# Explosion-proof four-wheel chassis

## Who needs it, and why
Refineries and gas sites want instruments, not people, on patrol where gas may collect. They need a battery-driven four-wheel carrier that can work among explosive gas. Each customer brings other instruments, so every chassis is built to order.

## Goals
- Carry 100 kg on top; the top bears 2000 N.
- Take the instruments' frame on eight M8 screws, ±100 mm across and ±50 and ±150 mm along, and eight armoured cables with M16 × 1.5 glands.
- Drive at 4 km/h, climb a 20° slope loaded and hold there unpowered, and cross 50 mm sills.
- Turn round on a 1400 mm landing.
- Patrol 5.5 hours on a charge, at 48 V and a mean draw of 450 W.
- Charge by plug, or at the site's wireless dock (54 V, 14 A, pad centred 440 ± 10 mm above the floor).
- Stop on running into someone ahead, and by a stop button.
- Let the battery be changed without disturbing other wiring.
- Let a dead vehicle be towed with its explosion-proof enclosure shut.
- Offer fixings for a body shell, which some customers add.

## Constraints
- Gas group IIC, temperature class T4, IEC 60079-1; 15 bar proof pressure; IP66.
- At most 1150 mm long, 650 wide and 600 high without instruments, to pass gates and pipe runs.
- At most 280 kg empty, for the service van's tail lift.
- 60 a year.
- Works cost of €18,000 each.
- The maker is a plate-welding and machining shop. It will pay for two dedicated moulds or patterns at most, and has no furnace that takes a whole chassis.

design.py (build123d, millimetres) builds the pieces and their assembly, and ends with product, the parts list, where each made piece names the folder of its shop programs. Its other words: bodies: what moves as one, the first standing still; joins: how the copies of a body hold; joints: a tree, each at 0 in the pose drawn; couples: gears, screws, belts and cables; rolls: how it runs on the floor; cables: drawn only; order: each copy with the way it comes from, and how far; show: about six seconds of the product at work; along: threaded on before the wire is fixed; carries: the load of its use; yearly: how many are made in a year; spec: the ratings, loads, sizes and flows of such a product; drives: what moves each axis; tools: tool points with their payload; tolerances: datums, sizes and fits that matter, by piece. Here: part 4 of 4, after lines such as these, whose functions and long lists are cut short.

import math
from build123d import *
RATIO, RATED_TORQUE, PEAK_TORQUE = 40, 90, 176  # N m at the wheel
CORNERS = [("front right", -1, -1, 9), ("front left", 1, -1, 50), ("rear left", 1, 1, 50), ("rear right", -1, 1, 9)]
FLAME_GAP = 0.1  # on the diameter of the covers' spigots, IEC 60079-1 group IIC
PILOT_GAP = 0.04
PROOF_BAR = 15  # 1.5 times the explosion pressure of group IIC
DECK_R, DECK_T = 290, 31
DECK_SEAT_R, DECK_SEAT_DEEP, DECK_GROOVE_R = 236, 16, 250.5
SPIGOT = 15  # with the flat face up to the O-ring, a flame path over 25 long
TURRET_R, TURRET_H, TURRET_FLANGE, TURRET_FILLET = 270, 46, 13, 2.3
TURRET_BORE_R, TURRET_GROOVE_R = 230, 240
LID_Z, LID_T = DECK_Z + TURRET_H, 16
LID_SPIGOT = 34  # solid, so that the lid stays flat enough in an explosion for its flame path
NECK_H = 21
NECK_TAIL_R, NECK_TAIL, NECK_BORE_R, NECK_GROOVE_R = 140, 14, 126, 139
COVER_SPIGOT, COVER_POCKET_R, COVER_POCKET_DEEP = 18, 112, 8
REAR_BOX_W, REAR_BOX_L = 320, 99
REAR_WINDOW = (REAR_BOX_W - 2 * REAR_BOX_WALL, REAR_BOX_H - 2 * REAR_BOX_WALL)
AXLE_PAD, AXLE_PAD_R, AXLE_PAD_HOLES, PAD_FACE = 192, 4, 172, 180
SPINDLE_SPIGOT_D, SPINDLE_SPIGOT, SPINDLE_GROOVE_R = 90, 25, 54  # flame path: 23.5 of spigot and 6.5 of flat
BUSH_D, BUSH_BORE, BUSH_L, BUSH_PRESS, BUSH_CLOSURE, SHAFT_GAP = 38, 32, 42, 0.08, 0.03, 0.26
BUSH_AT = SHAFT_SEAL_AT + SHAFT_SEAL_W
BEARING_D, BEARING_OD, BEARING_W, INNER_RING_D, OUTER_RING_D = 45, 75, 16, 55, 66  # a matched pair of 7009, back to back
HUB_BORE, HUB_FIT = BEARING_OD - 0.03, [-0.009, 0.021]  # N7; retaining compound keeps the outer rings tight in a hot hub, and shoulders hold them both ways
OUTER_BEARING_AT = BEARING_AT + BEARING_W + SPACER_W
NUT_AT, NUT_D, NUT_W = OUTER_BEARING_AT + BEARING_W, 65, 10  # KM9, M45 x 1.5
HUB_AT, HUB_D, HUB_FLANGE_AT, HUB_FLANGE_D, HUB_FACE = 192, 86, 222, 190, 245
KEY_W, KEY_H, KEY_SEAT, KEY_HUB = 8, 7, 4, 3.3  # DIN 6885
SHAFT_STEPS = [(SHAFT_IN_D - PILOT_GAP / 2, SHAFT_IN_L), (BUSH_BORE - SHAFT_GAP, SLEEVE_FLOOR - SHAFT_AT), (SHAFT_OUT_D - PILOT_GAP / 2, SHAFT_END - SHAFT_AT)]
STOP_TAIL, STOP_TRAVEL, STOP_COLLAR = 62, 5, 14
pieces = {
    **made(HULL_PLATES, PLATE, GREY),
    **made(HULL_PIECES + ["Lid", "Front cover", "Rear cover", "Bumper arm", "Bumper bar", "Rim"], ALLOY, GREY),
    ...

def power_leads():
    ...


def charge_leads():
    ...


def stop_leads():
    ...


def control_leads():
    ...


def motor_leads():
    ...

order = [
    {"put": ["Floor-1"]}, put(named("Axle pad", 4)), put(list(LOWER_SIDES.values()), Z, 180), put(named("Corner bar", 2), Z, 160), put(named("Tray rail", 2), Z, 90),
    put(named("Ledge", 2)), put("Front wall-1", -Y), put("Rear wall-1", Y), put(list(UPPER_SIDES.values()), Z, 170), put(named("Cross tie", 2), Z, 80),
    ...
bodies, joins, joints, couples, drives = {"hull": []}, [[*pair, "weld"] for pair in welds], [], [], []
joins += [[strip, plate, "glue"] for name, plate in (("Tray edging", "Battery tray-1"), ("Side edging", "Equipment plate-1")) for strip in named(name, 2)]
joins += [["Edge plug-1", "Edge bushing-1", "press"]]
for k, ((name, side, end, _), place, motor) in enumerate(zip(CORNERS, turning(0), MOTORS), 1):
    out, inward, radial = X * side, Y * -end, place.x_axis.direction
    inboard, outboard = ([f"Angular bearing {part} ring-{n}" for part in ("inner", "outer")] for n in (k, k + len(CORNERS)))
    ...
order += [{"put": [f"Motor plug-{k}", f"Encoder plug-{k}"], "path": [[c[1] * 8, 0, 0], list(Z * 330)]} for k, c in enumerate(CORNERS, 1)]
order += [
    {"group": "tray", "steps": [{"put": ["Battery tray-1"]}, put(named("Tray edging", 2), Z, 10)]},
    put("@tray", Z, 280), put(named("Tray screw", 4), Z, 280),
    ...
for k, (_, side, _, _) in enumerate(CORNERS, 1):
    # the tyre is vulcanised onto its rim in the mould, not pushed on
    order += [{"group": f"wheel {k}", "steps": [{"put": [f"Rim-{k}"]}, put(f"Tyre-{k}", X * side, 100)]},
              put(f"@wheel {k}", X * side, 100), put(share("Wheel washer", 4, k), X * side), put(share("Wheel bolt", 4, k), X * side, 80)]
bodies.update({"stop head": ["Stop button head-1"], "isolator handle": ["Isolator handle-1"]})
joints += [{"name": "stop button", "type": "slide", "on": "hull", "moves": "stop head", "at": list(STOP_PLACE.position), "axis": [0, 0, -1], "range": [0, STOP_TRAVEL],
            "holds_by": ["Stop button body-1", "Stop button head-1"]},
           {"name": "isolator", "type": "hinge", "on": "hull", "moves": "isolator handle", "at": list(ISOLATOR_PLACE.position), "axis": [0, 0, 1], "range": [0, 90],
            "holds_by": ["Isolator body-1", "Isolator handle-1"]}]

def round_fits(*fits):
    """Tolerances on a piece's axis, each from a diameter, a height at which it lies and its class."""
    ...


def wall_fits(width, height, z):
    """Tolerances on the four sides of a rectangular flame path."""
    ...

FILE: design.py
tolerances = {
    # IEC 60079-1 group IIC allows a cover's spigot a gap of 0.18
    "Deck": round_fits((2 * DECK_SEAT_R, DECK_T - SPIGOT / 2, "JS7")),
    "Turret": round_fits((2 * DECK_SEAT_R - FLAME_GAP, -SPIGOT / 2, "js7"), (2 * TURRET_BORE_R, TURRET_H / 2, "JS7")),
    "Lid": round_fits((2 * TURRET_BORE_R - FLAME_GAP, -LID_SPIGOT / 2, "js7")),
    "Neck": round_fits((2 * NECK_BORE_R, NECK_H / 2, "JS7")),
    "Front cover": round_fits((2 * NECK_BORE_R - FLAME_GAP, -COVER_SPIGOT / 2, "js7")),
    "Rear box": wall_fits(*REAR_WINDOW, REAR_BOX_L - COVER_SPIGOT / 2),
    "Rear cover": wall_fits(*(v - FLAME_GAP for v in REAR_WINDOW), -COVER_SPIGOT / 2),
    # the shaft's flame path, and the seats that centre the shaft in it
    "Flame bush": round_fits((BUSH_D + BUSH_PRESS, BUSH_L / 2, "h6"), (BUSH_BORE + BUSH_CLOSURE, BUSH_L / 2, "H7")),
    "Drive shaft": round_fits(*[(d, end - KEY_W, size) for (d, end), size in zip(SHAFT_STEPS, ("js7", "h6", "js7"))]),
    "Spindle": round_fits((BUSH_D, BUSH_AT + BUSH_L / 2 - PAD_FACE, "H6"), (SPINDLE_SPIGOT_D - PILOT_GAP, -SPINDLE_SPIGOT / 2, "js6"),
                         (BEARING_D, OUTER_BEARING_AT - PAD_FACE, "js7")),
    "Hub": round_fits((HUB_BORE, OUTER_BEARING_AT - HUB_FACE, HUB_FIT)),
    "Drive sleeve": round_fits((HUB_BORE - PILOT_GAP, (NUT_AT - HUB_FACE) / 2, "js7")),
}

product = {
    "name": "Explosion-proof four-wheel chassis",
    "yearly": 60,
    "pieces": pieces,
    "bodies": bodies,
    "joins": joins,
    "tolerances": tolerances,
    "joints": joints,
    "couples": couples,
    "drives": drives,
    "rolls": {"along": [0, -1, 0], "wheels": [[c[0], f"Tyre-{k}"] for k, c in enumerate(CORNERS, 1)]},
    "tools": [{"on": "Lid-1", "at": [0, 0, LID_Z + LID_T], "payload_kg": 100}],
    "carries": [{"on": ["Lid-1"], "newtons": 1000}],
    # 48 V, battery, 73 A rated and held to 125 A peak, from its drawer connector: plus through the 100 A main fuse, isolator and contactor, minus through the negative bar;
    # 16 mm2 all the way to each servo driver. Each driver feeds its side's two motors and brakes by the orange leads (3 x 6 + 2 x 0.5 mm2, 50 A) and reads their encoders by the green ones.
    # 24 V, converter, 6 A, taken ahead of the contactor through the branch fuse: control board, safety relay, edge barrier, driver logic and brakes (violet, with CAN and torque-off),
    # payload strips (grey).
    # 5 V, regulator on the control board, 0.3 A: processor, CAN transceiver and radio receiver, whose aerial leads go to two couplers on the roof; the other two are spare.
    # Both contacts of the stop button and both of the edge barrier (yellow) lie in the safety relay's two channels. Its contacts feed the contactor's coil and the torque-off line:
    # either stops the drives, and the brakes close. It starts only on the reset button (grey), and only if the contactor's mirror contact shows that it had dropped.
    # The board's relay lies in the safety relay's supply, so the processor can stop the robot but cannot keep it running; the battery's manager is on CAN (violet).
    # Ex ia, edge barrier, 8 V 10 mA: the safety edge (blue), by the bushing and a plug; its lead runs behind the bar, long enough to set the bumper down still plugged in.
    # 54 V, 14 A charge: from the socket (orange) or the wireless receiver (black) through the blocking diodes, the charge fuse, the isolator and the main fuse; the socket's pins are dead.
    # Leads end in crimped lugs, ferrules or plugs, which are drawn as part of their terminals
    "cables": power_leads() + charge_leads() + stop_leads() + control_leads() + motor_leads(),
    "order": order,
    "show": [{"move": {"isolator": 90}, "seconds": 0.4}, {"move": {"roll": 1000}, "seconds": 2.1}, {"move": {"roll": -300}, "seconds": 2.3}, {"move": {"roll": 0}, "seconds": 0.8},
             {"move": {"stop button": STOP_TRAVEL}, "seconds": 0.4}],
    # the proof pressure fills the whole hull and bears on all its covers
    "spec": {"size": [580, 1068, 520], "grams": 230000, "volts": 48, "watts": 450, "ip": 66, "run_hours": 5.5,
             "loads": [*({"joint": corner[0], "newton_metres": PEAK_TORQUE} for corner in CORNERS), {"on": "Lid-1", "newtons": 2000},
                       *({"in": piece, "bar": PROOF_BAR} for piece in ("Turret-1", "Lid-1", "Front cover-1", "Rear box-1"))]},
}
